Subject: Six-rotor spraying drone, 10 litres

Hello,

We sell sprayers to growers with small, steep or wet plots where a tractor can't go. They now use knapsacks. We want a battery-powered six-rotor crop-spraying drone that carries 10 litres, and we expect to sell 3,000 a year.

It travels in a van. Folded by hand, without tools, it must fit a load space 1,150 mm square and 600 mm high. Open, with the blades turning, it must stay inside a 2.2 m circle, because it takes off from farm tracks. Two people lift it, so it may weigh 20 kg at most with batteries and an empty tank.

It must use two of the packs that our customers already charge: 6 cells, 22.2 V, 16 Ah, 74 x 195 x 58 mm, 1.95 kg, with an AS150 plug. They must change without tools and without disturbing the tank. With a full tank we need 8 minutes of hover with a fifth of the charge left. If one motor stops, it must come down under control.

The spray should cover a 3 m swath from 1.5 m above the crop, at 2 L/min or more at 3 bar, through ordinary 110 degree flat-fan tips. The tank is filled from a can, so the opening must be at least 80 mm clear. Filters must come out by hand for rinsing.

Expect mist of farm chemicals, dust, air up to 40 °C and a hose-down every evening. Operators will set it down hard: allow for three times its weight with a full tank.

Our target is a factory cost of 2,200 euros, batteries included. How and where the parts are made is up to you.

Regards,
Product manager, crop care

## Design

**What it must lift, and for how long**

I estimate about 17.7 kg dry, with packs, wires and hoses, against a first budget of 15.8 kg. I size the drives for the heavier figure: 27.7 kg with a full tank. Each rotor then hovers at 27.7 x 9.81 / 6 = 45 N. The structure is checked at 120 N per rotor, and a hard landing is 3 x 27.7 x 9.81 = 815 N, or 204 N per leg.

**Rotor size, between the van and the battery**

The rotors are 584 mm across on a 702 mm radius, so neighbours clear each other by 118 mm and the blades sweep 1,988 mm. With the same gap, 655 mm rotors would fill the 2.2 m circle and draw less, but the longer arms would bring the folded machine to 1,148 mm, with no slack in the van. Rotors of 508 mm would need about 15% more power and cut the hover to 8.1 minutes.

**Folding sideways**

Each arm swings 115 degrees in its own plane and parks in a clip on the next hinge. Folding down looks simpler, but the pod's middle would hang 92 mm above the floor, and the spray nozzle 100 mm beyond it would end below the floor.

The joint must carry 120 N x 348 mm = 42 N m. A toggle latch would pull on one side only. I use a ribbed sleeve that screws over both hinge halves and draws their faces together; five turns free it. An O-ring's drag resists shaking loose, but isn't shown to be enough without the catch that is still missing. Whether hand tightening keeps the faces shut under 42 N m, also after the nylon has crept, is to be worked out.

The inner arm is a hexagonal 6061 extrusion, 36 mm across flats, which can't turn in its socket. At the body it sees 120 N x 517 mm = 62 N m, about 25 MPa. The outer arm is a bought carbon tube, 30 x 27 mm. At its rivet holes 38.6 N m over 778 mm³ gives 50 MPa.

**One moulded body**

Two plates with spacers and clamps would need little tooling, but many parts, and a separate box for the electronics. At 3,000 a year and this cost I mould one body in PA6-GF30, 370 mm across the sockets with 2.5 mm walls. The arm channels are open below, so they draw with the mould and need no side cores; a screwed cap closes each. A gasketed ASA canopy shuts the top.

**Tank below, packs between, filler at the nose**

Packs on the canopy would have to come off for every repair, and would bring the battery current close to the compass. They lie instead on the tank, in a folded 1.52 mm aluminium tray under the body. With the straps open, they lift over a 12.5 mm lip and slide out aft. The filler stands at the nose, away from them.

The tank is blow-moulded HDPE, which suits a closed shape with a wide neck and asks for round edges. Its lid and outlet cap are moulded with plain bores and then chased, which saves unscrewing cores.

**Rotor drive**

Hover takes 1.3 N m at 3,850 rpm. The direct-drive motor gives 1.4 N m continuously and 3 N m at peak, where the rotor lifts 103 N. A gearbox would add parts for nothing, since 180 rpm/V suits a 44.4 V supply. The bell's slots work as a fan. Two 6900 bearings carry the 10 mm shaft; a circlip takes the lift.

The pod is die-cast aluminium, which joins the motor's seat and the lower half of the tube clamp in one piece and takes heat from the controller. The blades are moulded PA6-GF30, far cheaper than laid-up carbon. At 6,200 rpm each pulls about 2.5 kN (44 g at 132 mm radius), or 20 MPa across its eye and 24 in its neck. The stress peak at the eye's bore, fatigue and creep in warm, damp nylon must be worked out before release. Hub and strap hold the pivot post at both ends.

**Spray from two drops**

A boom that reaches both outer nozzles would be 1.6 m long and need its own fold. Four separate drops would need four hoses along arms. I hang one forked drop under each side pod, with nozzles 602 and 802 mm from the middle, so only two arms carry liquid and the drops fold with them. A silicone mount lets a drop yield when it is struck.

Four 015 tips pass 4 x 0.6 = 2.4 L/min at 3 bar. The bought diaphragm pump has a bypass that opens at 5 bar.

**Legs**

Legs, skids and drop stems share one tube size, 19.05 x 1.5 mm. Leaving out the help of the tank clamps, 204 N acts 131 mm outboard of a socket's mouth: 27 N m, or 80 MPa in the leg. If one leg takes the whole blow it sees 318 MPa. That would bend 6061, so legs and skids are 7075-T6. The moulded socket would then probably break first, so it, its inserts and the body's 2.5 mm floor must be strengthened to bear 815 N x 148 mm = 121 N m there.

**Wires and hoses**

Two packs in series feed a power board. Hover takes 82 A through 16 mm² wire that bears 100 A; climbs may take 150 A for ten seconds. Each pod has a 30 A fuse, and its controller a limit of 28 A; in a climb the flight controller keeps all six within the 150 A. The arm leads have slack for the fold. Liquid runs in 12 mm hose to the pump, 8 mm along legs and arms, and 6 mm to the nozzles.

Stators, magnet rings, controllers, avionics, pump, nozzles, valves, fittings and fasteners are bought.

**Assembly and service**

Leg sockets and power board go into the body first, then the arms and their caps. One side of the landing gear follows, then the tank, then the other side. Pump, pods, drops and avionics come next, then canopy, propellers and packs. To change an arm, take off the canopy, the avionics plate, the socket cap and three screws, unplug its lead and free any hose or aerial lead tied to it.

**Check against the brief**

- 10 litres: the drives carry it; the volume is to be measured on the first blown tanks.
- 3,000 a year: the moulded, cast and extruded parts suit it.
- Folded size: met, about 1,020 x 945 mm over nozzles and pods, 542 mm high, without tools.
- Open circle: met, 1,988 mm.
- Dry mass: met, about 17.7 kg.
- Packs: met; they change without tools, with the tank in place.
- Hover: met by calculation, 12.8 Ah / 82 A = 9.4 minutes; to be tested.
- One motor stopped: to be tested, full and empty. With its opposite shut down, four rotors hold an empty machine at 43 N each. Full, each must lift 27.7 x 9.81 / 4 = 68 N, which takes 24.6 A; under a 24 A limit the machine would sink. At the 28 A that I allow, against 13.4 A in hover, each lifts 45 x (28 / 13.4)^(2/3) = 74 N. That leaves only 6 N to steer with, once the second at 46 A that each controller allows is over, and 68 N takes 1.95 N m, more than the continuous torque, so it must land at once. Full or empty, heading is lost: the two rotors beside the stopped one turn alike, so trimming them against the other two also turns the machine. The flight controller is therefore set to know a stopped rotor by the tilt, shut down its opposite, let the machine turn, keep it level and land it. How soon it notices, steering reserve, rate of turn and motor heat are to be tested.
- Flow: met, 2.4 L/min at 3 bar.
- Swath: 5.9 m by the fans' geometry; to be tested in the rotors' wash.
- Filler: met, 88 mm inside the strainer.
- Rinsing: met at the tank; lid, outlet cap and both strainers come out by hand. The nozzles' screens sit behind ribbed caps; whether these turn by hand is to be tried.
- Landing: not met if one leg takes the whole blow. The leg's 318 MPa is below the 500 or so at which 7075-T6 yields, but the blow enters at a cushion, up to 182 mm along the skid from the leg; what that adds in both tubes is to be calculated. The socket probably doesn't hold. Even with four legs sharing, inserts and floor must bear 204 N x 148 mm = 30 N m per socket, which isn't shown yet; sockets, inserts, body floor and tank clamps are to be drop-tested.
- 40 °C: to be tested. Full hover uses 93% of the motors' continuous torque.
- Chemicals, dust and hose-down: to be tested.
- Cost: not costed; prices must be gathered and summed against the 2,200 euros before tooling is ordered. Moulded body and blades, shared tube, identical fork halves and chased threads serve it.

Three weak spots remain. Take-off at 27.7 kg is above the 25 kg at which many countries' rules tighten, so the customer must check this. The arm lock has no second latch, so it needs a spring catch that engages only on a tight sleeve and opens by hand. Its place is still to be worked out, clear of the sleeve, which runs 15 mm out along the arm, and of the folded arms. The main lead has no fuse of its own before the board, so it needs one at each pack's plug that passes 150 A for ten seconds yet protects the wire. Its type, and a holder that leaves the packs free to slide out, are still to be worked out.

**Three changes before the first delivery**

The model below still lacks the sleeve catch, the main fuses and the stronger sockets and floor. All three hold up its release.

design.py (build123d, millimetres) builds the pieces and their assembly, and ends with product, the parts list, where each made piece names the folder of its shop programs. Its other words: bodies: what moves as one, the first standing still; joins: how the copies of a body hold; joints: a tree, each at 0 in the pose drawn; stops: copies that meet at the end of a range; order: each copy with the way it comes from, and how far; show: about six seconds of the product at work; comes_out: pulls right out; carries: the load of its use; yearly: how many are made in a year; spec: the ratings, loads, sizes and flows of such a product; drives: what moves each axis; tools: tool points with their payload; balances: it walks, flies, swims or balances; harnesses: wires and cables with their ends, holds and runs, cut to length. Part 1 of 4:

FILE: design.py
"""Six-rotor crop sprayer, 10 litres: folding arms, direct-drive pods, two forked nozzle drops."""

import math

from build123d import *


DRAFT = 0.6  # mouldings, degrees
CAST_DRAFT = 2
SHUT_OFF = 3  # where a mould's halves shut on each other, degrees
M3_CLEAR, M4_CLEAR, M5_CLEAR, M4_CLOSE = 3.4, 4.5, 5.5, 4.2
WASHER, WASHER_T = (3.2, 7), 0.5  # ISO 7089 M3
INSERT_D, INSERT_L = 4, 6  # brass M3 heat-set insert
TAPPING_PILOT = 2.4
THREAD_FLANK, THREAD_CREST = 15, 0.3  # trapezoidal; the crest's width is a share of the pitch
RELIEF_W = 5  # inside threads are chased into a relief groove, in place of an unscrewing core
THREAD_CHAMFER = 30  # both ends of an inside thread are countersunk to below its root

# Layout
ARMS = range(6)
ARM_STEP = 60
ARM_Z = 466
MOTOR_R = 702
HINGE_R = 328
SPRAY_ARMS, AERIAL_ARMS = (0, 3), (1, 2)
ROTOR_ANGLES = (-40, 75, 25, 100, -12, -60)

# Centre body, heights from the arms' plane
BODY_R, BODY_WALL, NOSE_Y = 185, 2.5, 182
BODY_FLOOR, BODY_KNEE, BODY_RIM = -42, -30, 31
BODY_LEAN = 1
BODY_FILLET = 1.2  # inside corners of the body and its caps
SOCKET_FACE, SHOULDER_FACE, BODY_WAIST = 34, 48, (152, 72)
WELL_R, TUNNEL_WALL, TUNNEL_HALF, WELL_WINDOW, WINDOW_Z = 61, 3, 23.6, 22, 6
RIB_STATIONS, RIB_TOP, SPOKE_TOP, RIB_T = (83, 107, 131, 155), 24, -10, 1.2
ARM_SCREWS = (95, 119, 143)
DECK_Z, DECK_STATIONS = 4, (64, 94, 136, 162)
CHANNEL_HALF, CRADLE_T, CRADLE_TOP, SOCKET_CAP_T, CAP_SPIGOT = 20.3, 1.4, -4, 3, 1.2
CRADLES, CAP_SCREW_Y, CAP_EAR = (RIB_STATIONS[0], ARM_SCREWS[1], RIB_STATIONS[-1]), 26.5, (18, 13)
SPIGOT_PLAY = 0.35
CAP_SCREWS = [(x, side * CAP_SCREW_Y) for x in CRADLES[::2] for side in (-1, 1)]
CANOPY_POST_R, CANOPY_POST_Z = 168, 31
PLATE_POST_R, PLATE_POST_Z, PLATE_ARMS = 73, 31, (1, 2, 4, 5)
BOARD_POST_R, BOARD_Z, BOARD_ANGLES = 54, -28, (30, 150, 210, 330)
POST_D = 8
GROMMETS, GROMMET_D, GROMMET_PITCH, SIDE_LEAD_D, COAX_D = ((143, 43), (-143, 43)), 16, 6, 4.5, 2.8
GLAND_Y, GLAND_PITCH, MAIN_WIRE_D = 40, 9, 7.6  # plus and minus enter side by side, so that their fields cancel at the compass
GLAND_WIRES = [(0, side * GLAND_PITCH / 2) for side in (1, -1)]
GLAND_D, GLAND_HOLE, GLAND_BORE, GLAND_STUD, GLAND_AF, GLAND_H, GLAND_NUT = 25, 25.2, 18, 9, 30, 31, (32, 6)  # cable gland M25 x 1.5
ARM_LEAD_D, STOPPER_RIM, STOPPER_PRESS = 9.7, 2, 0.6
PANEL_W, PANEL_H, PANEL_T, PANEL_Z, PANEL_SCREW_X, PANEL_SCREW_SEAT = 106, 56, 4.5, -1, 44, 1.4

# Canopy; its crown's rows are (height, a quarter of the outline)
CANOPY_WALL, CANOPY_SKIRT, CANOPY_GAP = 2, 29, 0.5
CANOPY_SLOT, SCREW_WELL_D, SCREW_WELL_FILLET = (4.6, M3_CLEAR), 9, 0.4  # radial slots take up unlike shrinkage, and the sealing washers still cover them
CANOPY_CROWN = (
    (45, ((130, 24), (106, 56), (88, 116), (51, 175))),
    (58, ((94, 18), (78, 44), (64, 92), (41, 134))),
    (69, ((60, 12), (51, 30), (43, 62), (29, 88))),
    (76, ((27, 6), (23, 15), (20, 28), (13, 38))),
)
BROW_COVE = ((2.2, -5), (0, 0, 4), (-5, 2.3), (2.2, 2.3))  # rounds the crease inside nose and tail
GASKET_T, GASKET_SQUEEZE, GASKET_W = 2.4, 0.8, 4

# Boards and avionics
BOARD_AF, BOARD_T = 110, 1.6
TERMINALS, TERMINAL_HOLE, TERMINAL_W, TERMINAL_H, LUG_T = ((9, 0), (-9, 0)), 5.3, 10, 6, 0.8
TERMINAL_PIN, TERMINAL_PIN_L, TERMINAL_PIN_HOLE = 1.13, 2.5, 1.85
TERMINAL_PINS = [(i * (TERMINAL_W - TERMINAL_PIN) / 2, j * (TERMINAL_W - TERMINAL_PIN) / 2) for i in (-1, 0, 1) for j in (-1, 0, 1) if i or j]
LEAD_SLOT_AT, LEAD_SLOT = (0, 36), (23, 10)
THROTTLE_PINS = ("M3", "M4", "M5", "GND", "M6", "M1", "M2")
LAMP_BOARD = (30, 15)
PLATE_T, AVIONICS_PLATE = 2, (136, 142)
CONTROLLER, POWER_MODULE, RECEIVER = (46, 72, 18), (34, 54, 14), (36, 52, 13)
BUS_HUB, RADIO, PUCK_D, PUCK_H = (56, 40, 12), (62, 44, 18), 50, 13
MODULE_X, MODULE_Y = 46, 132
SOCKETS = {  # JST GH: (poles, x, front -1 or rear 1)
    "Flight controller": {"bus": (4, -14, -1), "throttles": (7, 0, -1), "supply": (5, 14, -1), "rc": (5, -14, 1), "pump": (2, -2, 1), "flow": (3, 10, 1)},
    "Power module": {"supply": (5, 0, -1)},
    "Receiver": {"rc": (5, 7, 1), "link": (4, -7, 1)},
    "Bus hub": {"bus": (4, -14, 1), "spare": (4, 0, 1), "gnss": (4, 14, 1)},
    "Radio module": {"link": (4, 0, -1)},
}
SOCKET_Z, SMA_X, SMA_Z, SMA_L = 7, 16, 13.5, 4

# Arm; hinge sizes run from the pivot outward
HEX_AF, HEX_R, HEX_WALL, HEX_LAND, HEX_PLAY = 36, 5, 1.5, (8, 5), 0.4  # the extrusion holds 0.3 across its flats; screws and crush ribs take up the play
CHANNEL_END = WELL_R + TUNNEL_WALL
HEX_FROM, ARM_STOP_Y, ARM_STOP_W = CHANNEL_END + 1.5, 14, 2  # the arm stops on two ribs, clear of the channel's round corners
TUBE_D, TUBE_WALL, BOND_PLAY = 30, 1.5, 0.3
COLLAR_D, COLLAR_L, COLLAR_RIBS = 56, 16, 30
PIVOT_Y, PIVOT_BORE, LUG_R, LUG_Z = 29, 6.1, 7, 23
FOLD = 115  # 945 mm over the pods; 2 degrees further the pod's clamp lands on the next hinge and spares the heel
TONGUE_Y, TONGUE_Z, TONGUE_CORES = (9.5, 17.3), 11, ((3.3, 21.5), (6.5, 15.5), (11.5, 13.4), (17.3, 13.4), (23, 13.4))
SOCKET_MOUTH, SOCKET_SEAT, HINGE_SCREWS, SOCKET_BANDS, SOCKET_BAND = -56, -10, (-46, -22), (-56, -35), (3, 1)
CRUSH_RIB_D, CRUSH_RIB_L = 1.2, 6
JOINT_X, HINGE_D, HINGE_RING, NOSE_BORE = 26, 42.4, 48, (32.6, 33.4)
CONE_D, CONE_L, CONE_ANGLE, CONE_PLAY = 35, 4.5, 10, 0.2  # centres the tip in the nose
LOCK_PITCH, LOCK_TURNS, LOCK_FROM = 3, 4, 12.5
LOCK_THREAD = (HINGE_D, LOCK_PITCH, 1.8, 0.25)  # Tr 46 x 3: core, pitch, depth and gap
O_RING, O_RING_X, O_RING_GROOVE = (34, 1.5), 60, 2  # its drag keeps the sleeve from shaking loose
SLEEVE_FROM, SLEEVE_SHOULDER, SLEEVE_TO, SLEEVE_D, SLEEVE_RIBS = 12, 32, 64, 53, 18
TIP_D, TIP_FLANGE, TIP_SEAT, TIP_END, RIVET_X = 36, 42, 29, 68, 52  # under the sleeve
RIVET_D, RIVET_GRIP, RIVET_HEAD, RIVET_RIM, RIVET_CROWN, RIVET_SINK, RIVET_BULB, MANDREL_D = 3.2, 4.25, 6.7, 0.15, 0.25, 1.01, 4.6, 2
CLIP_AT, CLIP_REACH, CLIP_T, CLIP_SWING, KNUCKLE_Z, CLIP_Z = (-6, -29), 58, 8, 145, 6, 15
CLIP_JAW, CLIP_MOUTH = 4.5, 26.5  # about 33 N to pull the tube out

# Pod, from the motor's axis and the arm's plane
POD_D, POD_WALL, POD_BOTTOM, POD_TOP = 72, 2, -16, 14
CLAMP_END, TUBE_END, CLAMP_WALL, CLAMP_GAP, CLAMP_EAR = -88, -37, 2.5, 0.6, 7
CLAMP_SCREWS = [(x, y) for x in (-81, -49) for y in (-20.5, 20.5)]
CLAMP_FINS, FIN_PITCH, CLAMP_SPINE = 9, 5, 7
POD_RIBS, POD_RIB_STEP, POD_RIB, POD_NECK = 11, 7, (4, 2), 15
KEY_SCREW_X, KEY_SCREW_Z, KEY_HOLE = -50, -20.5, 4.1  # an M4 screw in a hole of the tube stands the motor upright
POD_KEEL, POD_KEEL_X = (24, 3), (CLAMP_END + KEY_SCREW_X) / 2 - 2  # takes the gate
LAMP_SEAT, LAMP_MOUTH, LAMP_TIP, LAMP_W, LAMP_H = 37, 43, 45.5, 37, 22
LENS_FILLETS = (0.3, 1)  # outside the skirt, where the pod's rim seats, and inside it
MOTOR_SCREW_R, MOTOR_SCREW_Z, POD_BOSS_D = 29.5, 7, 10
DROP_SCREW_Y, LEAD_WAY, LAMP_WAY, LAMP_WAY_Z = 17.5, WELL_WINDOW, 8, 3
DRAIN_AT, DRAIN_D = (-28, 0), 2.5
ESC_SIZE, ESC_BLOCK_X = (46, 40, 11), -10

# Motor 6215, 180 rpm/V, 24 slots and 28 magnets
MOTOR_D, MOTOR_TOP, RING_BORE, RING_FROM, RING_TO = 69.4, 48, 66.6, 21.5, 43.5
FAN_SLOTS, FAN_SLOT_W, FAN_TOP, BELL_RIM = 12, 6.35, 46.5, 47.2  # air comes in under the ring, and the bell's slots fling it out
BELL_SKIRT, BELL_BORE, BELL_HUB_D, RING_PRESS = 39.3, 61.2, 37, 0.05
BELL_MOUTH = 64.2  # the skirt's chamfer clears the stator's teeth when the rotor is pressed down on its spring
STATOR_D, STATOR_H, STATOR_BORE, STATOR_Z, SLOTS, MAGNETS, AIR_GAP = 62, 15, 28, 24, 24, 28, 0.4
FLANGE_TOP, BASE_BOTTOM, BASE_TOP, PHASE_HOLE_R, PHASE_HOLE_D = 19, 12.5, 40, 22, 11
SHAFT_D, BEARING_D, BEARING_W, PILOT_D, PILOT_H = 10, 22, 6, 14, 2  # bearings 6900 with C3 clearance
RACE_D, RACE_PLAY, BALL_D = 13.8, 0.1, 2.8
SEAT_PRESS, JOURNAL_PLAY, SHAFT_PRESS = 0.016, 0.008, 0.03  # the seats stay tight to 80 C, and take retaining compound; the g5 journal slides in under a wave spring; the bell on the shaft
CIRCLIP_GROOVE, CIRCLIP_T, CIRCLIP_B, CIRCLIP_LUG, CIRCLIP_GAP, CIRCLIP_HOLE = (9.6, 1.1), 1, 1.8, (3, 3.3), 2.4, 1.5  # DIN 471 10 x 1

# Propeller 23 x 8.8 inch; blade rows are (radius, chord, thickness, pitch angle)
BLADE_PIVOT, BLADE_FOLD, BLADE_SWING, POST_PIN_D, ROOT_D, ROOT_T, ROOT_RIM_T = 26, 90, (-117, 145), 9.6, 28, 8, 6
HUB_W, HUB_T, HUB_EAR_T, STRAP_T = 18, 6, 4, 3.04  # the strap is 11-gauge sheet
SHIM, SHIM_T, WAVE_RING, WAVE_T, WAVE_GAP = (10, 17), 0.5, (10, 12.6), 0.2, 0.8
STRAP_WINDOW = (10, 13, 6)  # place, length, width
HUB_SCREWS = [(x, y) for x in (-6, 6) for y in (-12.5, 12.5)]
POST_TOP = HUB_T + 2 * SHIM_T + ROOT_T + WAVE_GAP
AEROFOIL, CAMBER, BLADE_EDGE = ((0, 0), (0.06, 0.55), (0.16, 0.87), (0.32, 1), (0.55, 0.85), (0.8, 0.45), (1, 0)), 0.03, 0.8
BLADE_ROWS = ((32, 20.5, 5.8, 0), (44, 26, 5.8, 6), (60, 33, 5.5, 16), (80, 46, 4.8, 21), (100, 54, 4.5, 19.5), (140, 51, 4.2, 14), (190, 43, 3.5, 10.5), (240, 34, 2.7, 8.5), (278, 26, 2.1, 7.5), (292, 16, 1.6, 7))

# Landing gear
LEG_D, LEG_WALL = 19.05, 1.5
LEG_SPLAY, LEG_Y, SKID_X, SKID_L = 20, 65, 255, 494
CUSHION_D, CUSHION_L, CUSHION_WALL = 36, 156, 8.75
SKID_Z = CUSHION_D / 2
LEG_SPAN = (ARM_Z + BODY_FLOOR - SKID_Z) / math.cos(math.radians(LEG_SPLAY))
LEG_FOOT, LEG_HEAD = 11, 8
FITTING_D, FITTING_PLAY, SLIT, EAR_R, EAR_D, EAR_T, PAD_R = 25.5, 0.2, 1.6, 17.5, 9, 5, 14
TEE_L, TEE_H, TEE_SCREW_Z, TEE_EAR_Z, TEE_PAD = 44, 44, 21, 38, 15
FOOT_SIZE, FOOT_T, FOOT_SCREWS, LEG_SOCKET_L, LEG_BOLT = (38, 46), 5, [(x, y) for x in (-12, 12) for y in (-18, 18)], 48, 36
FOOT_RELIEF = 0.8  # a step round the seat keeps gate and parting line off the body's floor
TANK_CLAMP_L, TANK_CLAMP_EARS, TAB_T, TAB_W = 32, (-8, 8), 4.5, 18

# Tank, in the product's frame; each facet is three corners on its +x side
TANK_WALL, TANK_EDGE, SPOUT_EDGE, TANK_CREASE = 2.6, 10, 22, 3
TANK_KEEL, TANK_WAIST, TANK_DECK, TANK_TOP, TANK_STEP = 126, 210, 274, 302, -98
TANK_FACETS = (
    ((168, 0, TANK_WAIST), (168, 100, TANK_WAIST), (127, 0, TANK_TOP)),  # flank
    ((168, 0, TANK_WAIST), (168, 100, TANK_WAIST), (58, 0, TANK_KEEL)),  # bilge
    ((168, -110, TANK_WAIST), (127, -122, TANK_TOP), (78, -168, 178)),  # cheek
    ((168, -110, TANK_WAIST), (78, -168, 178), (58, -105, TANK_KEEL)),  # jaw
    ((168, 95, TANK_WAIST), (127, 105, TANK_TOP), (95, 155, TANK_WAIST)),  # quarter
    ((0, 155, TANK_WAIST), (50, 155, TANK_WAIST), (0, 148, TANK_TOP)),  # tail
    ((0, 62, TANK_KEEL), (50, 62, TANK_KEEL), (0, 155, 185)),  # run
    ((0, 0, TANK_KEEL), (50, 0, TANK_KEEL), (0, 50, TANK_KEEL)),  # keel
    ((0, 0, TANK_TOP), (50, 0, TANK_TOP), (0, 50, TANK_TOP)),  # top
    ((0, -175, 165), (50, -175, 165), (0, -112, TANK_KEEL)),  # forefoot
    ((0, -142, TANK_TOP), (50, -142, TANK_TOP), (0, -175, 178)),  # brow
)
FILLER_AT, FILLER_TILT, FILLER_D, FILLER_H, FILLER_PITCH = (0, -208, 288), 10, 102, 33, 5
SPOUT_FACETS = (
    ((70, -200, 290), (76, -120, 290), (72, -200, 180)),  # side
    ((30, -276, 290), (30, -276, 200), (70, -236, 290)),  # corner
    ((0, -276, 290), (30, -276, 290), (0, -276, 200)),  # front
    ((0, -276, 254), (50, -276, 254), (0, -185, 160)),  # chin
    ((0, -185, 160), (50, -185, 160), (0, -120, 120)),  # throat
    ((72, -200, 180), (78, -120, 160), (45, -120, 120)),  # bilge
    ((0, -120, 120), (50, -120, 120), (0, -60, 120)),  # sump
    ((0, -50, 120), (50, -50, 120), (0, -10, 150)),  # back
    ((0, -10, 150), (50, -10, 150), (0, -120, 295)),  # inside the tank
)
OUTLET_Y, SUMP_Z, OUTLET_Z, OUTLET_D, OUTLET_BORE, OUTLET_PITCH = -86, 120, 98, 46, 25, 4
NECK_TURNS, NECK_PLAIN, NECK_START, FACING_STOCK = 2, 5, 20, 0.5
FILLER_THREAD, OUTLET_THREAD = (FILLER_D, FILLER_PITCH, 2.4, 0.5), (OUTLET_D, OUTLET_PITCH, 2, 0.4)  # core, pitch, depth and gap
BILGE_GROOVE, GROOVE_R, GROOVE_DEPTH = ((84, 40), (136, 8)), 18, 3
LID_RIBS, LID_RIB, LID_H, CAP_RIBS, CAP_H, CAP_BOSS, CAP_WALL = 24, 4, 31, 12, 21, 11, 3
SKIRT_WALL = 2  # behind the thread's root
SEAL_T, SEAL_SQUEEZE, SEAL_GRIP = 3, 1, 0.8  # closed-cell EPDM sponge, which a hand's 2 N m squeezes by a third
BASKET_D, BASKET_RIM_T, SUCTION_SCREEN_D, SUCTION_RIM_D, STRAINER_COLLAR = 90, 1, 24, 29, 3
VENT_AT, VENT_D, UMBRELLA_D, RELIEF_HOLE_X, RELIEF_HOLE_D = (0, 20), 6, 20, 6.5, 2
NOTCH_X, NOTCH_Z, NOTCH_W, NOTCH_EDGE, TANK_BOLT_X = 110, 252, 36, 5.5, 127
BUNG_D, BUNG_FLANGE, BUNG_T, BUNG_L = 10, 17, 2, 12
DECK_BUNGS = [(x, y) for x in (-90, 90) for y in (-30, 94)]
KEEL_BUNGS = [(x, y) for x in (-28, 28) for y in (-10, 38)]

# Battery: two packs, 6 cells and 16 Ah each
PACK, PACK_X, PACK_Y, PACK_SOCKET = (74, 195, 58), 37.5, 8, (6, 42)
STRAP_YS, WEBBING, STRAP_LAP = (-60, 62), (20, 1.5), 40
TRAY_T, TRAY_PLAY, TRAY_LIP, TRAY_LUG, TRAY_EAR, TRAY_WINDOW = 1.52, 0.5, (120, 14), (34, 18), 20, (44, 66)
STRAP_SLOT, STRAP_SLOT_Z = (25, 4), 10.5
PACK_Z = TANK_DECK + BUNG_T + TRAY_T

# Pump and what follows it
BRACKET_T = 3.04  # stock sheet
BRACKET_Z = TANK_KEEL - BUNG_T - BRACKET_T
PORT_Y, PORT_DROP, PORT_X = 85, 15, 42
PUMP_HEAD, PUMP_JOINT, PUMP_END, PUMP_D = -35, 45, 84, 54
PUMP_SCREWS = [(x, y) for x in (-30, 30) for y in (-14, 22)]
METER_X, METER_REACH, METER_SCREWS, SPLITTER_X = 106, 27, (-11, 11), 176
G14_D, G14_PITCH, ELBOW_AXIS, ELBOW_REACH = 13.16, 1.337, 17.5, 30  # G1/4 port

# Drop; fork, knee and union heights from the floor, the others from their own piece
MOUNT_D, MOUNT_T, MOUNT_L, STEM_TOP, GUSSET = 48, 5.5, 34, 6, (18, 5)
SPACER_D, SPACER_L, STEM_SPACER_L, MOUNT_RING_T = 4.5, 5, 24, 2.28
FORK_Z, FORK_SLOPE, FORK_HALF, FORK_NECK, FORK_ARM, FORK_SEAT = 280, 20, 100, 48, 38, 13
FORK_GATE_Z, FORK_GATE_D = 11, 3  # the gate's land, clear of tee and screw heads
BRANCH_D, BRANCH_WALL, BRANCH_SOCKET, FORK_NECK_D, FORK_GAP = 15.875, 1.5, 21, 24, 0.2  # 5/8 inch tube
BRANCH_SPAN = FORK_HALF / math.cos(math.radians(FORK_SLOPE))
KNEE_Z = FORK_Z - FORK_HALF * math.tan(math.radians(FORK_SLOPE))
KNEE_D, KNEE_UP, KNEE_DOWN, KNEE_ARM, KNEE_SEAT = 19, 13, 16, 35, 13.5
BRANCH_SCREW, STEM_SCREW, BRANCH_PAD, STEM_PAD = 11, 18, 12.5, 12.5
NOZZLE_THREAD, NOZZLE_INLET, VALVE_Z, NOZZLE_CAP_Z, NOZZLE_TIP_Z = 12, 16, -41, -52, -87
FORK_TEE_Y, FORK_TEE_Z = 20, 9
UNION_AT, UNION_SLOPE, UNION_L = (646, -18, 419), 50, 36
AERIAL_D, AERIAL_L = 18, 48

CUT = Mode.SUBTRACT
UP = (Align.CENTER, Align.CENTER, Align.MIN)
DOWN = (Align.CENTER, Align.CENTER, Align.MAX)


def lean(depth, angle=DRAFT):
    return depth * math.tan(math.radians(angle))


def polar(radius, angle, aside=0):
    c, s = math.cos(math.radians(angle)), math.sin(math.radians(angle))
    return radius * c - aside * s, radius * s + aside * c


def level(z):
    return Plane.XY.offset(z)


def across(x):
    return Plane.YZ.offset(x)


def inset(corners, by):
    """An anticlockwise outline with each side moved inward."""
    moved = []
    for a, b, c in zip(corners[-1:] + corners[:-1], corners, corners[1:] + corners[:1]):
        m, n = (Vector(p[1] - q[1], q[0] - p[0]).normalized() for p, q in ((a, b), (b, c)))
        shift = (m + n) * (by / (1 + m.dot(n)))
        moved.append((b[0] + shift.X, b[1] + shift.Y))
    return moved


def outline(corners, plane=Plane.XY, radius=0):
    """A sketch through corners (x, y) or (x, y, radius)."""
    if sum(a[0] * b[1] - b[0] * a[1] for a, b in zip(corners, [*corners[1:], corners[0]])) < 0:
        corners = corners[::-1]
    with BuildSketch(plane) as sketch:
        Polygon(*[c[:2] for c in corners], align=None)
        radii = {tuple(c[:2]): c[2] if len(c) > 2 else radius for c in corners}
        for r in sorted(set(radii.values()) - {0}):
            fillet([v for v in sketch.vertices() if any(radii[c] == r and math.dist(c, (v.X, v.Y)) < 1e-6 for c in radii)], r)
    return sketch.sketch


def oblong(w, h, radius=0, plane=Plane.XY, at=(0, 0)):
    return outline([(at[0] + i * w / 2, at[1] + j * h / 2) for i, j in ((-1, -1), (1, -1), (1, 1), (-1, 1))], plane, radius)


def hexagon(flats, radius=0, plane=Plane.XY, turn=0):
    return outline([polar(flats / math.sqrt(3), turn + 60 * k) for k in range(6)], plane, radius)


def drafted(sketch, amount, taper=DRAFT, both=False, mode=Mode.ADD):
    """Extrudes a sketch with flat and conical sides that lean in."""
    face = sketch.faces()[0]
    plane = Plane(face.center(), z_dir=face.normal_at())
    flat = plane.to_local_coords(face)
    prism = Solid.extrude_taper(flat, flat.normal_at() * abs(amount), taper)
    add([plane * (prism if side > 0 else prism.mirror(Plane.XY)) for side in ((1, -1) if both else (amount,))], mode=mode)


def rod(a, b, d, end_d=None, mode=Mode.ADD):
    """A cylinder or cone from point a to point b."""
    way = Vector(b) - Vector(a)
    with Locations(Plane(origin=a, z_dir=way).location):
        if end_d is None:
            Cylinder(d / 2, way.length, align=UP, mode=mode)
        else:
            Cone(d / 2, end_d / 2, way.length, align=UP, mode=mode)


def boss(root, tip, d, angle=DRAFT, mode=Mode.ADD):
    """A drafted boss or cored hole, d across at its tip."""
    rod(root, tip, d + 2 * lean((Vector(tip) - Vector(root)).length, angle), d, mode)


def holes(places, d, z0, z1):
    with Locations(*[(x, y, min(z0, z1)) for x, y in places]):
        Cylinder(d / 2, abs(z1 - z0), align=UP, mode=CUT)


def turned(profile, mode=Mode.ADD):
    """Revolves (radius, z) about Z."""
    revolve(outline(profile, Plane.XZ), Axis.Z, mode=mode)


def barrel(profile, mode=Mode.ADD):
    """Revolves (x, radius) about X."""
    revolve(outline(profile, Plane.XZ), Axis.X, mode=mode)


def inside_corners(part, angle=20):
    """The edges at which two faces meet in a hollow corner that turns by more than the angle."""
    sides = {}
    for face in part.faces():
        for edge in face.edges():
            sides.setdefault(edge, []).append(face.normal_at(edge @ 0.5))
    return ShapeList(edge for edge, normals in sides.items() if normals[-1].cross(normals[0]).dot(edge % 0.5) > math.sin(math.radians(angle)))


def helical(crest, width, foot, pitch, turns, plane, mode=Mode.ADD):
    """Whole right-hand turns of a trapezoid that is so wide at its crest's radius."""
    half = width / 2 + lean(crest - foot, THREAD_FLANK)
    with BuildPart() as coil:
        with BuildLine() as path:
            Helix(pitch, pitch, foot)
        sweep(outline([(foot, half), (crest, width / 2), (crest, -width / 2), (foot, -half)], Plane.XZ), path.line, is_frenet=True)
    for turn in turns:
        add(plane * Pos(0, 0, turn * pitch) * coil.part, mode=mode)


def thread_ridge(form, turns, plane):
    """An outside thread that starts on the plane."""
    core, pitch, depth, _ = form
    helical(core / 2 + depth, THREAD_CREST * pitch, core / 2 - 0.5, pitch, range(turns), plane)


def nut_sizes(form):
    """An inside thread's radii at crest and root, and its groove's width at the root."""
    core, pitch, depth, gap = form
    return core / 2 + gap, core / 2 + depth + gap, THREAD_CREST * pitch + 0.4 * gap


def nut_shift(form):
    """How far an inside thread lies off the middle of its backlash when it is drawn tight."""
    return 0.4 * form[-1]


def nut_chamfer(form):
    """The outer radius and the length of the chamfers at an inside thread's ends."""
    crest, root, _ = nut_sizes(form)
    return root + 0.1, lean(root + 0.1 - crest, THREAD_CHAMFER)


def thread_groove(form, turns, plane, relief):
    """The inside thread that bears from below on the ridge of that plane, and its relief groove from that height up."""
    (crest, root, width), (outer, run) = nut_sizes(form), nut_chamfer(form)
    with BuildPart() as groove:
        turned([(0, relief - run), (crest, relief - run), (outer, relief), (outer, relief + RELIEF_W), (0, relief + RELIEF_W)])
    add(plane * groove.part, mode=CUT)
    helical(root, width, crest - 0.5, form[1], turns, plane.offset(nut_shift(form)), CUT)


# ---------------------------------------------------------------- centre body

LEG_TOP_X = SKID_X - lean(ARM_Z + BODY_FLOOR - SKID_Z, LEG_SPLAY)
FOOT_PLACES = [(side * (LEG_TOP_X + x), side * (leg + y)) for side in (1, -1) for leg in (-LEG_Y, LEG_Y) for x, y in FOOT_SCREWS]
CANOPY_POSTS = [polar(CANOPY_POST_R, ARM_STEP * k) for k in ARMS]
PLATE_POSTS = [polar(PLATE_POST_R, ARM_STEP * k) for k in PLATE_ARMS]
BOARD_POSTS = [polar(BOARD_POST_R, a) for a in BOARD_ANGLES]
CAP_POSTS = [polar(x, ARM_STEP * k, y) for k in ARMS for x, y in CAP_SCREWS]
DECK_POSTS = [(x, y) for x, y in CAP_POSTS if abs(x) < lean(abs(y), 30)]
PANEL_SEAT = Pos(0, lean(BODY_RIM - PANEL_Z, BODY_LEAN) - NOSE_Y, PANEL_Z) * Rot(90 + BODY_LEAN, 0, 0)


def four_ways(quarter):
    half = [*quarter, *((-x, y, *r) for x, y, *r in quarter[::-1])]
    return half + [(-x, -y, *r) for x, y, *r in half]


def body_plan(by=0):
    nose = polar(BODY_R, ARM_STEP, 2 * (NOSE_Y - polar(BODY_R, ARM_STEP)[1]))
    return inset(four_ways([(BODY_R, SOCKET_FACE), BODY_WAIST, polar(BODY_R, ARM_STEP, -SHOULDER_FACE), nose]), by)


def body_tub(wall=0):
    """The body's outside, or the room inside a wall."""
    knee = BODY_KNEE + 0.4 * wall
    with BuildPart() as tub:
        drafted(outline(body_plan(wall), level(BODY_RIM)), knee - BODY_RIM, BODY_LEAN)
        drafted(tub.faces().sort_by(Axis.Z)[0], knee - BODY_FLOOR - wall, 45)
    return tub.part


def body_tunnel(shrink=0):
    """The housing of one arm socket."""
    top, half = HEX_AF / 2 + TUNNEL_WALL - shrink, TUNNEL_HALF - shrink
    side = [(half + lean(-BODY_FLOOR), BODY_FLOOR), (half, 0), (half - lean(top, 30), top)]
    with BuildPart() as tunnel:
        extrude(outline(side + [(-y, z) for y, z in side[::-1]], across(WELL_R + 1.5)), BODY_R - WELL_R)
    return tunnel.part


def body_pockets():
    """What is cored out from below: the arms' channels and the two decks."""
    below, roof = BODY_FLOOR - 2 * CAP_SPIGOT, HEX_AF / 2
    eaves = HEX_AF + HEX_PLAY / 2 - CHANNEL_HALF * math.sqrt(3)
    side = [(CHANNEL_HALF + lean(eaves - below), below), (CHANNEL_HALF, eaves), (CHANNEL_HALF - lean(roof - eaves, 30), roof)]
    with BuildPart() as channel:
        drafted(oblong(BODY_R, 3 * CHANNEL_HALF, 0, level(below), (CHANNEL_END - lean(roof - below) + BODY_R / 2, 0)), RIB_TOP - below)
        extrude(outline(side + [(-y, z) for y, z in side[::-1]], Plane.YZ), BODY_R, mode=Mode.INTERSECT)
        fillet([edge for edge in channel.edges() if edge.center().Z > BODY_FLOOR and edge.center().X < BODY_R - 1], BODY_FILLET)
        for side in (1, -1):
            drafted(oblong(2 * (HEX_FROM - WELL_R), ARM_STOP_W, 0, level(roof), (WELL_R, side * ARM_STOP_Y)), -HEX_AF, mode=CUT)
    with BuildPart() as bay:
        for a, b in zip(DECK_STATIONS, DECK_STATIONS[1:]):
            near, far = (lean(y, 30) - TUNNEL_HALF / math.cos(math.radians(30)) for y in (a + 0.7, b - 0.7))
            for side in (1, -1):
                drafted(outline([(side * 0.7, a + 0.7), (side * near, a + 0.7), (side * far, b - 0.7), (side * 0.7, b - 0.7)], level(below)), DECK_Z - BODY_WALL - below)
        drafted(hexagon(2 * CHANNEL_END, 0, level(DECK_Z), 30), below - DECK_Z, mode=CUT)
        with Locations(*DECK_POSTS):
            boss((0, 0, DECK_Z), (0, 0, below), POST_D + 0.4, mode=CUT)
        fillet(bay.edges().filter_by_position(Axis.Z, BODY_FLOOR, DECK_Z), BODY_FILLET)
    return [Rot(0, 0, ARM_STEP * k) * channel.part for k in ARMS] + [Rot(0, 0, a) * bay.part for a in (0, 180)]


def body_bores():
    with BuildPart() as bores:
        with PolarLocations(0, len(ARMS)):
            rod((WELL_R - 2, 0, WINDOW_Z), (CHANNEL_END + 2, 0, WINDOW_Z), WELL_WINDOW)
        with Locations(PANEL_SEAT), Locations((-PANEL_SCREW_X, 0), (PANEL_SCREW_X, 0)):
            rod((0, 0, 1), (0, 0, -10), TAPPING_PILOT)
    return bores.part


def make_centre_body(machined=True):
    floor, tunnel_top, spigot = BODY_FLOOR + BODY_WALL, HEX_AF / 2 + TUNNEL_WALL, BODY_FLOOR - CAP_SPIGOT
    root = RIB_T / 2 + lean(RIB_TOP - BODY_FLOOR)
    with BuildPart() as webs:
        for station in RIB_STATIONS[-2::-1]:
            drafted(hexagon(2 * (station + root), 0, level(BODY_FLOOR), 30), RIB_TOP - BODY_FLOOR)
            drafted(hexagon(2 * station - RIB_T, 0, level(RIB_TOP), 30), BODY_FLOOR - RIB_TOP - 1, mode=CUT)
        for angle in BOARD_ANGLES:
            extrude(outline([(-root, BODY_FLOOR), (root, BODY_FLOOR), (RIB_T / 2, SPOKE_TOP), (-RIB_T / 2, SPOKE_TOP)], Plane.YZ.rotated((0, 0, angle))), BODY_R)
        apex, end = 2 * (TUNNEL_HALF - 1), DECK_STATIONS[-1] + BODY_WALL
        for side in (1, -1):  # decks for the bus hub and the radio
            drafted(outline([(0, side * apex), (lean(200, 30), side * (apex + 200)), (-lean(200, 30), side * (apex + 200))], level(RIB_TOP)), BODY_FLOOR - RIB_TOP - 1, mode=CUT)
            drafted(outline([(0, 0), (lean(end, 30), side * end), (-lean(end, 30), side * end)], level(BODY_FLOOR)), DECK_Z - BODY_FLOOR)
        with PolarLocations(0, len(ARMS)):
            add(body_tunnel())
        drafted(hexagon(2 * CHANNEL_END, 0, level(BODY_FLOOR), 30), RIB_TOP - BODY_FLOOR)
        drafted(hexagon(2 * WELL_R, 0, level(RIB_TOP), 30), BODY_FLOOR - RIB_TOP, mode=CUT)
        for x in (-PANEL_SCREW_X, PANEL_SCREW_X):
            drafted(oblong(9, 12.4, 0, level(BODY_FLOOR), (x, -NOSE_Y)), DECK_Z - BODY_FLOOR)
        add(body_tub(BODY_WALL / 2), mode=Mode.INTERSECT)
    screws = [polar(r, ARM_STEP * k) for k in ARMS for r in ARM_SCREWS]
    with BuildPart() as posts:
        for places, foot, top in ((CANOPY_POSTS, tunnel_top, CANOPY_POST_Z), (PLATE_POSTS, tunnel_top, PLATE_POST_Z), (screws, tunnel_top, RIB_TOP),
                                  (BOARD_POSTS, floor, BOARD_Z), (FOOT_PLACES + CAP_POSTS, floor, BODY_FLOOR + INSERT_L + 3), ([*CAP_POSTS, (0, 0)], floor, spigot)):
            with Locations(*places):
                boss((0, 0, foot), (0, 0, top), POST_D)
    with BuildPart() as pins:
        for places, d, z0, z1 in ((screws, M3_CLEAR, HEX_AF / 2 - 1, RIB_TOP), (CANOPY_POSTS + PLATE_POSTS, INSERT_D, tunnel_top + 2, PLATE_POST_Z), (BOARD_POSTS, INSERT_D, floor + 1, BOARD_Z),
                                  (FOOT_PLACES, INSERT_D, BODY_FLOOR, BODY_FLOOR + INSERT_L + 1), (CAP_POSTS, INSERT_D, spigot, spigot + INSERT_L + 1), (GROMMETS, GROMMET_D, BODY_FLOOR, floor), ([(0, GLAND_Y)], GLAND_HOLE, BODY_FLOOR, floor)):
            with Locations(*places):
                rod((0, 0, z0), (0, 0, z1), d)
        with Locations(*DECK_POSTS):
            boss((0, 0, DECK_Z), (0, 0, BODY_FLOOR + INSERT_L + 4), INSERT_D)
    with BuildPart() as body:
        add(body_tub())
        add(body_tub(BODY_WALL), mode=CUT)
        add(webs.part)
        fillet(inside_corners(body.part), BODY_FILLET)
        add(posts.part)
        add([pins.part, *body_pockets()], mode=CUT)
        if machined:
            add(body_bores(), mode=CUT)
    return body.part


def socket_cap_skin():
    """The cap's outside from its inner end to the socket's mouth, as (x, z)."""
    under, knee = BODY_FLOOR - SOCKET_CAP_T, BODY_R - lean(BODY_RIM - BODY_KNEE, BODY_LEAN)
    mouth = BODY_R - lean(BODY_RIM - CRADLE_TOP, BODY_LEAN)
    back = (knee - mouth + lean(CRADLE_TOP - BODY_KNEE, SHUT_OFF)) / (1 - lean(1, SHUT_OFF))  # behind the root collar the end leans as its shut-off does
    return [(WELL_R, under), (knee - BODY_KNEE + under, under), (knee - back, BODY_KNEE - back), (mouth, CRADLE_TOP)]


def make_socket_cap():
    """The lower half of an arm's socket. It sits on four spigots and ties the channel's walls together; a mould's side cores can't lie 60 degrees apart"""
    skin = socket_cap_skin()
    (start, under), (edge, _), (knee, knee_z), (mouth, _) = skin
    width, height = 2 * (CHANNEL_HALF - 0.1 + lean(-under)), CRADLE_TOP - under
    inside = [(mouth - BODY_WALL, CRADLE_TOP), (knee - BODY_WALL, knee_z + 1, BODY_FILLET), (edge - 0.5, BODY_FLOOR, BODY_FILLET), (edge - 4, BODY_FLOOR), (edge - 4, under)]
    with BuildPart() as end_wall:
        extrude(outline(skin[1:] + inside, Plane.XZ), width, both=True)
        drafted(oblong(2 * BODY_R, width, 0, level(under), (BODY_R, 0)), height, mode=Mode.INTERSECT)
    with BuildPart() as cap:
        for x in CRADLES:
            drafted(oblong(CRADLE_T + 2 * lean(height), width, 0, level(under), (x, 0)), height)
        drafted(oblong(CRADLES[-1] - CRADLES[0], CRADLE_T + lean(height), 0, level(under), ((CRADLES[0] + CRADLES[-1]) / 2, 0)), height / 2)
        drafted(oblong(edge - start, width + 5, 2, level(under), ((start + edge) / 2, 0)), SOCKET_CAP_T, 2)
        for x in CRADLES[::2]:
            drafted(oblong(CAP_EAR[0], 2 * CAP_SCREW_Y + CAP_EAR[1], 6, level(under), (x, 0)), SOCKET_CAP_T, 2)
        fillet(inside_corners(cap.part).filter_by(lambda corner: corner.length > 2 * CRADLE_T), BODY_FILLET)  # not at the cradles' ends, where the body seats
        add(end_wall.part)
        extrude(hexagon(HEX_AF + HEX_PLAY, HEX_R, Plane.YZ.shift_origin((0, 0, -HEX_PLAY / 2))), BODY_R, mode=CUT)
        with Locations(*[(x, y, -HEX_AF / 2) for x in (*CRADLES[::2], mouth - BODY_WALL / 2) for y in (-5, 5)]):  # crush pips
            boss((0, 0, -HEX_PLAY), (0, 0, 0.03), 0.8, 30)
        holes(CAP_SCREWS, POST_D + SPIGOT_PLAY, BODY_FLOOR - CAP_SPIGOT, BODY_FLOOR)
        holes(CAP_SCREWS, M3_CLEAR, under, BODY_FLOOR)
    return cap.part


def canopy_form(wall=0):
    """The canopy's outside, or the room inside a wall."""
    shelf = BODY_RIM + GASKET_T - GASKET_SQUEEZE + CANOPY_WALL - wall
    skirt = wall - CANOPY_GAP - CANOPY_WALL
    with BuildPart() as form:
        drafted(outline(body_plan(skirt - 0.1), level(CANOPY_SKIRT), 3.3 - wall), shelf - CANOPY_SKIRT, 1)
        if wall:
            fillet(form.edges().group_by(Axis.Z)[-1], wall / 2)
        crown = [outline(inset(four_ways(quarter), 0.4 * wall), level(z - wall), 10) for z, quarter in CANOPY_CROWN]
        loft([outline(body_plan(2.4 + 0.7 * wall), level(shelf), 10), crown[0]], ruled=True)
        loft(crown)
    return form.part


def make_canopy():
    top, seat = CANOPY_CROWN[1][0], CANOPY_POST_Z + CANOPY_WALL
    nose, brow = CANOPY_CROWN[0][1][-1][1] - 0.4 * CANOPY_WALL, CANOPY_CROWN[0][0] - CANOPY_WALL
    with BuildPart() as room:
        add(canopy_form(CANOPY_WALL))
        with Locations(*CANOPY_POSTS):
            boss((0, 0, top), (0, 0, CANOPY_POST_Z), SCREW_WELL_D + 2 * CANOPY_WALL, 2, CUT)
        fillet(room.edges(Select.NEW), CANOPY_WALL / 2)
        for side in (1, -1):
            extrude(outline([(side * (nose + y), brow + z, *r) for y, z, *r in BROW_COVE], Plane.YZ), PANEL_W, both=True, mode=CUT)
    with BuildPart() as well:
        turned([(0, seat), (SCREW_WELL_D / 2, seat, SCREW_WELL_FILLET), (SCREW_WELL_D / 2 + lean(top - seat, 2), top), (0, top)])
    with BuildPart() as canopy:
        add(canopy_form())
        add(room.part, mode=CUT)
        with Locations(*CANOPY_POSTS):  # screw wells
            add(well.part, mode=CUT)
        with BuildSketch(level(CANOPY_POST_Z)):
            with PolarLocations(CANOPY_POST_R, len(ARMS)):
                SlotOverall(*CANOPY_SLOT)
        extrude(amount=CANOPY_WALL, mode=CUT)
    return canopy.part


def make_canopy_gasket():
    with BuildPart() as gasket:
        extrude(outline(body_plan(-0.3), radius=1.5), GASKET_T)
        extrude(outline(body_plan(GASKET_W - 0.3), radius=1.5), GASKET_T, mode=CUT)
    return gasket.part


def make_nose_panel():
    screws = [(-PANEL_SCREW_X, 0), (PANEL_SCREW_X, 0)]
    with BuildPart() as panel:
        drafted(oblong(PANEL_W, PANEL_H, 4), PANEL_T, taper=2)
        chamfer(panel.edges().group_by(Axis.Z)[-1], 1)
        drafted(oblong(PANEL_W - 4, PANEL_H - 4, 2), PANEL_T - 2, taper=10, mode=CUT)
        drafted(oblong(24, 40, 3, level(PANEL_T)), 1, taper=20)  # blank of the camera's seat
        for y in (-9, 9):
            drafted(oblong(19, 15, 1.5, level(PANEL_T + 1), (0, y)), -1, taper=20, mode=CUT)
        for x in (-32, -22, 22, 32):
            drafted(oblong(2.4, 42, 0, level(PANEL_T), (x, 0)), 0.6, taper=20)
        with Locations(*screws):
            boss((0, 0, PANEL_T - 2), (0, 0, 0), 10, 2)
            boss((0, 0, PANEL_T), (0, 0, PANEL_SCREW_SEAT), 6.2, 2, CUT)
        holes(screws, M3_CLEAR, 0, PANEL_T)
    return panel.part


def make_power_board():
    """Both wires of the main lead come up through its slot."""
    with BuildPart() as board:
        extrude(hexagon(BOARD_AF, turn=30), BOARD_T)
        with BuildSketch():
            with Locations(LEAD_SLOT_AT):
                SlotOverall(*LEAD_SLOT, rotation=90)
        extrude(amount=BOARD_T, mode=CUT)
        holes(BOARD_POSTS, 3.2, 0, BOARD_T)
        holes(TERMINALS, TERMINAL_HOLE, 0, BOARD_T)
        with Locations(*TERMINALS):
            holes(TERMINAL_PINS, TERMINAL_PIN_HOLE, 0, BOARD_T)
    return board.part


def make_board_terminal():
    with BuildPart() as terminal:
        Box(TERMINAL_W, TERMINAL_W, TERMINAL_H, align=UP)
        with Locations(*TERMINAL_PINS):
            Box(TERMINAL_PIN, TERMINAL_PIN, TERMINAL_PIN_L, align=DOWN)
        holes([(0, 0)], 5, 0, TERMINAL_H)
    return terminal.part


def make_avionics_plate():
    w, h = AVIONICS_PLATE[0] / 2, AVIONICS_PLATE[1] / 2
    quarter = [(w, h - 30), (w - 24, h), (22, h), (18, h - 20)]  # notches fore and aft let the leads up
    with BuildPart() as plate:
        extrude(outline(four_ways(quarter), radius=5), PLATE_T)
        holes(PLATE_POSTS, M3_CLEAR, 0, PLATE_T)
    return plate.part


def cased_module(name, size, aerials=()):
    """A cased electronic unit with its sockets."""
    w, d, h = size
    with BuildPart() as module:
        extrude(oblong(w, d, 3), h)
        chamfer(module.edges().group_by(Axis.Z)[-1], 1)
        extrude(oblong(w - 7, d - 7, 2, level(h)), -0.3, mode=CUT)
        for poles, x, end in SOCKETS[name].values():
            with Locations((x, end * d / 2, SOCKET_Z)):
                Box(1.25 * poles + 1.6, 6.4, 4.5, mode=CUT)
        for x in aerials:
            rod((x, -d / 2, SMA_Z), (x, -d / 2 - SMA_L, SMA_Z), 6.35)  # SMA socket
    return module.part


def make_gnss_puck():
    with BuildPart() as puck:
        turned([(0, 0), (PUCK_D / 2, 0), (PUCK_D / 2, PUCK_H, 5), (0, PUCK_H)])
    return puck.part


def make_grommet():
    """Seals round a lead and an aerial's coax; it is slit to go round them, and drawn shut"""
    neck, rim, barb, top = GROMMET_D / 2, GROMMET_D / 2 + 2.5, GROMMET_D / 2 + 0.7, BODY_WALL + 2.5
    with BuildPart() as grommet:
        turned([(0, -2), (rim, -2, 0.8), (rim, 0), (neck, 0), (neck, BODY_WALL), (barb, BODY_WALL), (barb, BODY_WALL + 0.6), (neck - 0.3, top), (0, top)])
        for side, d in ((-1, SIDE_LEAD_D), (1, COAX_D)):
            holes([(0, side * GROMMET_PITCH / 2)], d, -2, top)
    return grommet.part


def make_gland():
    """With its two-hole seal, and its dome nut tightened on the wires, as one solid"""
    with BuildPart() as gland:
        turned([(0, -GLAND_STUD), (GLAND_D / 2, -GLAND_STUD), (GLAND_D / 2, 0), (GLAND_AF / 2 - 0.3, 0), (GLAND_AF / 2 - 0.3, GLAND_H, 4), (0, GLAND_H)])
        for z, height in ((1, 6), (8, 13)):
            extrude(hexagon(GLAND_AF, plane=level(z)), height)
        holes(GLAND_WIRES, MAIN_WIRE_D, -GLAND_STUD, GLAND_H)
        holes([(0, 0)], GLAND_BORE, -GLAND_STUD, 5.5)
    return gland.part


def make_gland_nut():
    flats, height = GLAND_NUT
    with BuildPart() as nut:
        extrude(hexagon(flats, turn=30), height)
        holes([(0, 0)], GLAND_D, 0, height)
    return nut.part


def make_lead_stopper():
    """Shuts the well's window and grips the arm's lead; it is slit to go round the lead, and drawn shut"""
    bore, r = ARM_LEAD_D / 2, (WELL_WINDOW + STOPPER_PRESS) / 2
    with BuildPart() as stopper:
        barrel([(-STOPPER_RIM, bore), (-STOPPER_RIM, r + 2, 0.8), (0, r + 2), (0, r), (TUNNEL_WALL - 0.8, r), (TUNNEL_WALL, r - 1.5), (TUNNEL_WALL, bore)])
    return stopper.part


# ---------------------------------------------------------------- arm

HEX_L = HINGE_R + SOCKET_SEAT - HEX_FROM
TUBE_L = MOTOR_R + TUBE_END - HINGE_R - TIP_SEAT
SOCKET_AF = HEX_AF + 2 * TUNNEL_WALL
RIVET_Z = TIP_D / 2 - 0.4
SLEEVE_RELIEF = SLEEVE_SHOULDER - 0.5 - RELIEF_W


def make_inner_arm():
    land, depth = HEX_LAND[0] / 2, HEX_AF / 2 - HEX_LAND[1]
    flat = HEX_AF / 2 - HEX_WALL
    corner, r = flat / math.cos(math.radians(30)), HEX_R - HEX_WALL
    half = [(corner, 0, r), (corner / 2, flat, r), (land + 2, flat, 1), (land, depth, 1), (-land, depth, 1), (-land - 2, flat, 1), (-corner / 2, flat, r)]
    with BuildPart() as arm:
        extrude(hexagon(HEX_AF, HEX_R, Plane.YZ), HEX_L)
        extrude(outline(half + [(-y, -z, r) for y, z, r in half], Plane.YZ), HEX_L, mode=CUT)  # lands for the screws
        holes([(r - HEX_FROM, 0) for r in ARM_SCREWS], 3, 0, HEX_AF)
        holes([(HINGE_R + x - HEX_FROM, 0) for x in HINGE_SCREWS], 3, -HEX_AF, HEX_AF)
    return arm.part


def make_root_collar():
    """Covers the socket's mouth round the inner arm."""
    r = COLLAR_D / 2 - 1.2
    with BuildPart() as collar:
        barrel([(0, r - 2.6), (0, r), (COLLAR_L, r - 0.4, 2), (COLLAR_L, 10), (COLLAR_L - 3, 10), (COLLAR_L - 3, r - 2.8)])
        with Locations(*[Rot(360 * (k + 0.5) / COLLAR_RIBS, 0, 0) for k in range(COLLAR_RIBS)]):
            rod((0, 0, r - 0.5), (COLLAR_L - 2.5, 0, r - 0.5), 3.4, 2.6)
        extrude(hexagon(HEX_AF + 4.4, HEX_R + 2.2, Plane.YZ), COLLAR_L - 1)
        extrude(hexagon(HEX_AF - 0.3, HEX_R, Plane.YZ), COLLAR_L, mode=CUT)
    return collar.part


def hinge_slot():
    """The gap between the root's lugs, which runs on through its nose."""
    with BuildPart() as slot:
        side = [(4, TONGUE_Z), (64, TONGUE_Z + lean(60))]
        extrude(outline(side + [(y, -z) for y, z in side[::-1]], across(-LUG_R)), JOINT_X + LUG_R)
    return slot.part

def make_hinge_root(drilled=True):
    ring, (cx, cy) = HINGE_RING / 2, CLIP_AT
    stop = [(cx + x, cy + y) for x, y in (polar(t, 180 + CLIP_SWING, CLIP_T / 2 + off) for t, off in ((-2, 0), (10, 0), (10, 2.5), (-2, 4)))]
    with BuildPart() as root:
        extrude(hexagon(SOCKET_AF, HEX_R + TUNNEL_WALL, across(SOCKET_MOUTH)), SOCKET_SEAT - SOCKET_MOUTH)
        for x in SOCKET_BANDS:
            extrude(hexagon(SOCKET_AF + 2 * SOCKET_BAND[1], HEX_R + TUNNEL_WALL + SOCKET_BAND[1], across(x)), SOCKET_BAND[0])
        barrel([(SOCKET_SEAT - 1, 0), (SOCKET_SEAT - 1, 20), (SOCKET_SEAT - 0.5, ring), (-LUG_R - 1, ring), (-LUG_R - 0.5, HINGE_D / 2), (SLEEVE_FROM - 4.5, HINGE_D / 2), (SLEEVE_FROM - 4, ring),
                (SLEEVE_FROM - 1.5, ring), (SLEEVE_FROM - 1, HINGE_D / 2), (JOINT_X, HINGE_D / 2), (JOINT_X, 0)])
        thread_ridge(LOCK_THREAD, LOCK_TURNS, across(LOCK_FROM))
        for side in (1, -1):
            boss((0, PIVOT_Y, side * TONGUE_Z), (0, PIVOT_Y, side * LUG_Z), 2 * LUG_R - 1)
            boss((cx, cy, 0), (cx, cy, side * KNUCKLE_Z), CLIP_T + 0.8)
        drafted(oblong(4, PIVOT_Y - 6, at=(0, PIVOT_Y / 2 + 3)), LUG_Z - 2.5, both=True)
        drafted(outline([(SOCKET_SEAT - 1.3, 14), (LUG_R + 2, 14), (LUG_R + 2, PIVOT_Y + LUG_R + 1, 7), (SOCKET_SEAT - 1.3, PIVOT_Y + LUG_R + 1, 1.5)]), TONGUE_Z + 4, both=True)
        drafted(outline([(cx - 4.2, -19), (cx - 4.2, cy), (cx - 0.2, cy), (cx - 0.2, -19)]), KNUCKLE_Z, both=True)  # carries the clip's knuckle
        drafted(outline(stop), KNUCKLE_Z, both=True)
        boss((-38, -20, 0), (-38, cy + CLIP_T / 2, 0), 3, 20)  # the stowed clip rests here
        add(hinge_slot(), mode=CUT)
        extrude(hexagon(HEX_AF + HEX_PLAY, HEX_R, across(SOCKET_MOUTH)), SOCKET_SEAT - SOCKET_MOUTH, mode=CUT)
        drafted(hexagon(HEX_AF + HEX_PLAY + 1, HEX_R + 0.5, across(SOCKET_MOUTH)), 8, 4, mode=CUT)  # lead-in
        with Locations(*[Rot(60 * k, 0, 0) * Pos(SOCKET_SEAT, 0, (HEX_AF + CRUSH_RIB_D) / 2) for k in range(6)]):  # crush ribs
            rod((0, 0, 0), (-CRUSH_RIB_L, 0, 0), CRUSH_RIB_D + 0.06, CRUSH_RIB_D - 0.2)
        rod((SOCKET_SEAT, 0, 0), (JOINT_X, 0, 0), *NOSE_BORE, CUT)
        rod((JOINT_X, 0, 0), (JOINT_X - 2 * CONE_L, 0, 0), CONE_D, CONE_D - 4 * lean(CONE_L, CONE_ANGLE), CUT)
        holes([(x, 0) for x in HINGE_SCREWS], M3_CLEAR, -SOCKET_AF, SOCKET_AF)
        for side in (1, -1):
            boss((0, PIVOT_Y, side * LUG_Z), (0, PIVOT_Y, side * TONGUE_Z), PIVOT_BORE - 1, 1, CUT)
            boss((cx, cy, side * KNUCKLE_Z), (cx, cy, 0), 2.7, 1, CUT)
        if drilled:
            holes([CLIP_AT], 3.2, -CLIP_Z, CLIP_Z)
            holes([(0, PIVOT_Y)], PIVOT_BORE, -LUG_Z, LUG_Z)
    return root.part


def make_hinge_tip(drilled=True):
    heel = [(x, PIVOT_Y + y) for x, y in (polar(LUG_R, 180 - FOLD, aside) for aside in (-6, 0))]  # meets the root at the end of the fold
    (inner, outer), flange, lip = TONGUE_Y, TIP_FLANGE / 2, TUBE_D / 2 - TUBE_WALL
    cone, groove = (CONE_D - CONE_PLAY) / 2, O_RING_GROOVE / 2
    with BuildPart() as tip:
        barrel([(JOINT_X - CONE_L, lip + 1), (JOINT_X - CONE_L, cone - lean(CONE_L, CONE_ANGLE), 0.6), (JOINT_X, cone), (JOINT_X, lip + 0.7)])
        split(bisect_by=Plane.XZ.offset(1))  # only the half away from the pivot can swing in
        barrel([(JOINT_X, 0), (JOINT_X, flange, 0.5), (SLEEVE_SHOULDER, flange, 0.5), (SLEEVE_SHOULDER, TIP_D / 2), (TIP_END - 1, TIP_D / 2), (TIP_END, TIP_D / 2 - 1), (TIP_END, 0)])
        barrel([(O_RING_X + x, r) for x, r in ((-groove, O_RING[0] / 2), (-groove - 0.1, flange), (groove + 0.1, flange), (groove, O_RING[0] / 2))], CUT)
        bore = (TUBE_D + BOND_PLAY) / 2
        barrel([(JOINT_X, 0), (JOINT_X, lip - 0.7), (TIP_SEAT, lip - 0.2), (TIP_SEAT, bore), (TIP_END - 0.6, bore), (TIP_END, bore + 0.6), (TIP_END, 0)], CUT)
        drafted(outline([(-4, PIVOT_Y - 2), (6, inner, 6), (JOINT_X + 2.5, inner), (JOINT_X + 2.5, outer), (10.5, outer, 1.5), (6, PIVOT_Y - 2), *heel]), TONGUE_Z, both=True)
        for side in (1, -1):
            boss((0, PIVOT_Y, 0), (0, PIVOT_Y, side * TONGUE_Z), 2 * LUG_R - 0.8)
            boss((0, PIVOT_Y, side * TONGUE_Z), (0, PIVOT_Y, 0), PIVOT_BORE - 1, 1, CUT)
            with Locations(*TONGUE_CORES):
                boss((0, 0, side * TONGUE_Z), (0, 0, side * 2), 2.6, 1, CUT)
        if drilled:
            holes([(0, PIVOT_Y)], PIVOT_BORE, -LUG_Z, LUG_Z)
        holes([(RIVET_X, 0)], 3.3, -TIP_D, TIP_D)
        for side in (1, -1):
            rod((RIVET_X, 0, side * (RIVET_Z - RIVET_SINK)), (RIVET_X, 0, side * (RIVET_Z + RIVET_SINK)), RIVET_D, 2 * RIVET_HEAD - RIVET_D, CUT)
    return tip.part


def make_lock_sleeve(threaded=True):
    r, tail, bore, nut = SLEEVE_D / 2, TIP_D / 2 + 2.8, TIP_D / 2 + 0.2, nut_sizes(LOCK_THREAD)[0]
    mouth, (outer, run) = nut + lean(JOINT_X - SLEEVE_FROM), nut_chamfer(LOCK_THREAD)
    with BuildPart() as sleeve:
        barrel([(SLEEVE_FROM, 0), (SLEEVE_FROM, r), (SLEEVE_SHOULDER + 2, r - 0.25), (SLEEVE_SHOULDER + 6, tail + 1.2), (SLEEVE_TO, tail, 1.2), (SLEEVE_TO, 0)])
        with Locations(*[Rot(360 * (k + 0.5) / SLEEVE_RIBS, 0, 0) for k in range(SLEEVE_RIBS)]):
            rod((SLEEVE_SHOULDER + 1, 0, tail + 1.2), (SLEEVE_TO - 3, 0, tail - 0.1), 4.4, 3)
        barrel([(SLEEVE_FROM, 0), (SLEEVE_FROM, outer), (SLEEVE_FROM + run, mouth), (SLEEVE_SHOULDER, nut - lean(SLEEVE_SHOULDER - JOINT_X)),
                (SLEEVE_SHOULDER, bore + lean(SLEEVE_TO - SLEEVE_SHOULDER)), (SLEEVE_TO, bore), (SLEEVE_TO, 0)], CUT)
        if threaded:
            thread_groove(LOCK_THREAD, range(-1, LOCK_TURNS + 2), across(LOCK_FROM), SLEEVE_RELIEF - LOCK_FROM)
    return sleeve.part


def make_o_ring():
    with BuildPart() as ring:
        Torus(sum(O_RING) / 2, O_RING[1] / 2)
    return ring.part


def make_parking_clip():
    grip, half = TUBE_D / 2 - 0.1, CLIP_T / 2
    pockets = [[(7.5, -11.6), (11.5, -11.6), (22, -6.3), (22, 6.3), (11.5, 11.6), (7.5, 11.6)], [(24.5, -5.8), (41.5, -8.6), (39.5, 0), (41.5, 8.6), (24.5, 5.8)],
               *([(4.2, side * 8.3), (9, side * 8.3), (9, side * 11.6), (4.2, side * 11.6)] for side in (1, -1))]
    with BuildPart() as clip:
        drafted(outline([(0, -CLIP_Z), (12, -CLIP_Z), (24, -8), (CLIP_REACH - 10, -12), (CLIP_REACH - 10, 12), (24, 8), (12, CLIP_Z), (0, CLIP_Z)], Plane.XZ), half, both=True)
        rod((0, 0, -CLIP_Z), (0, 0, CLIP_Z), CLIP_T - 0.2)
        for side in (1, -1):
            boss((CLIP_REACH, 0, 0), (CLIP_REACH, side * half, 0), 2 * (grip + CLIP_JAW))
        for side in (1, -1):
            boss((CLIP_REACH, side * half, 0), (CLIP_REACH, 0, 0), 2 * grip, mode=CUT)
            face = Plane.XZ.offset(side * half)
            mouth = [(CLIP_REACH, CLIP_MOUTH / 2), (CLIP_REACH + 7.5, CLIP_MOUTH / 2), (CLIP_REACH + 21, 18)]
            for cut, depth in ((mouth + [(x, -z) for x, z in mouth[::-1]], half), ([(-6, -KNUCKLE_Z - 0.1), (5, -KNUCKLE_Z - 0.1), (5, KNUCKLE_Z + 0.1), (-6, KNUCKLE_Z + 0.1)], half),
                               *((pocket, half - 1.2) for pocket in pockets)):
                drafted(outline(cut, face), -side * depth, mode=CUT)
        holes([(0, 0)], 3.2, -CLIP_Z, CLIP_Z)
    return clip.part


def make_outer_arm():
    with BuildPart() as tube:
        barrel([(0, TUBE_D / 2 - TUBE_WALL), (0, TUBE_D / 2), (TUBE_L, TUBE_D / 2), (TUBE_L, TUBE_D / 2 - TUBE_WALL)])
        holes([(RIVET_X - TIP_SEAT, 0)], 3.3, -TUBE_D, TUBE_D)
        holes([(TUBE_L + KEY_SCREW_X - TUBE_END, 0)], KEY_HOLE, -TUBE_D, 0)
    return tube.part
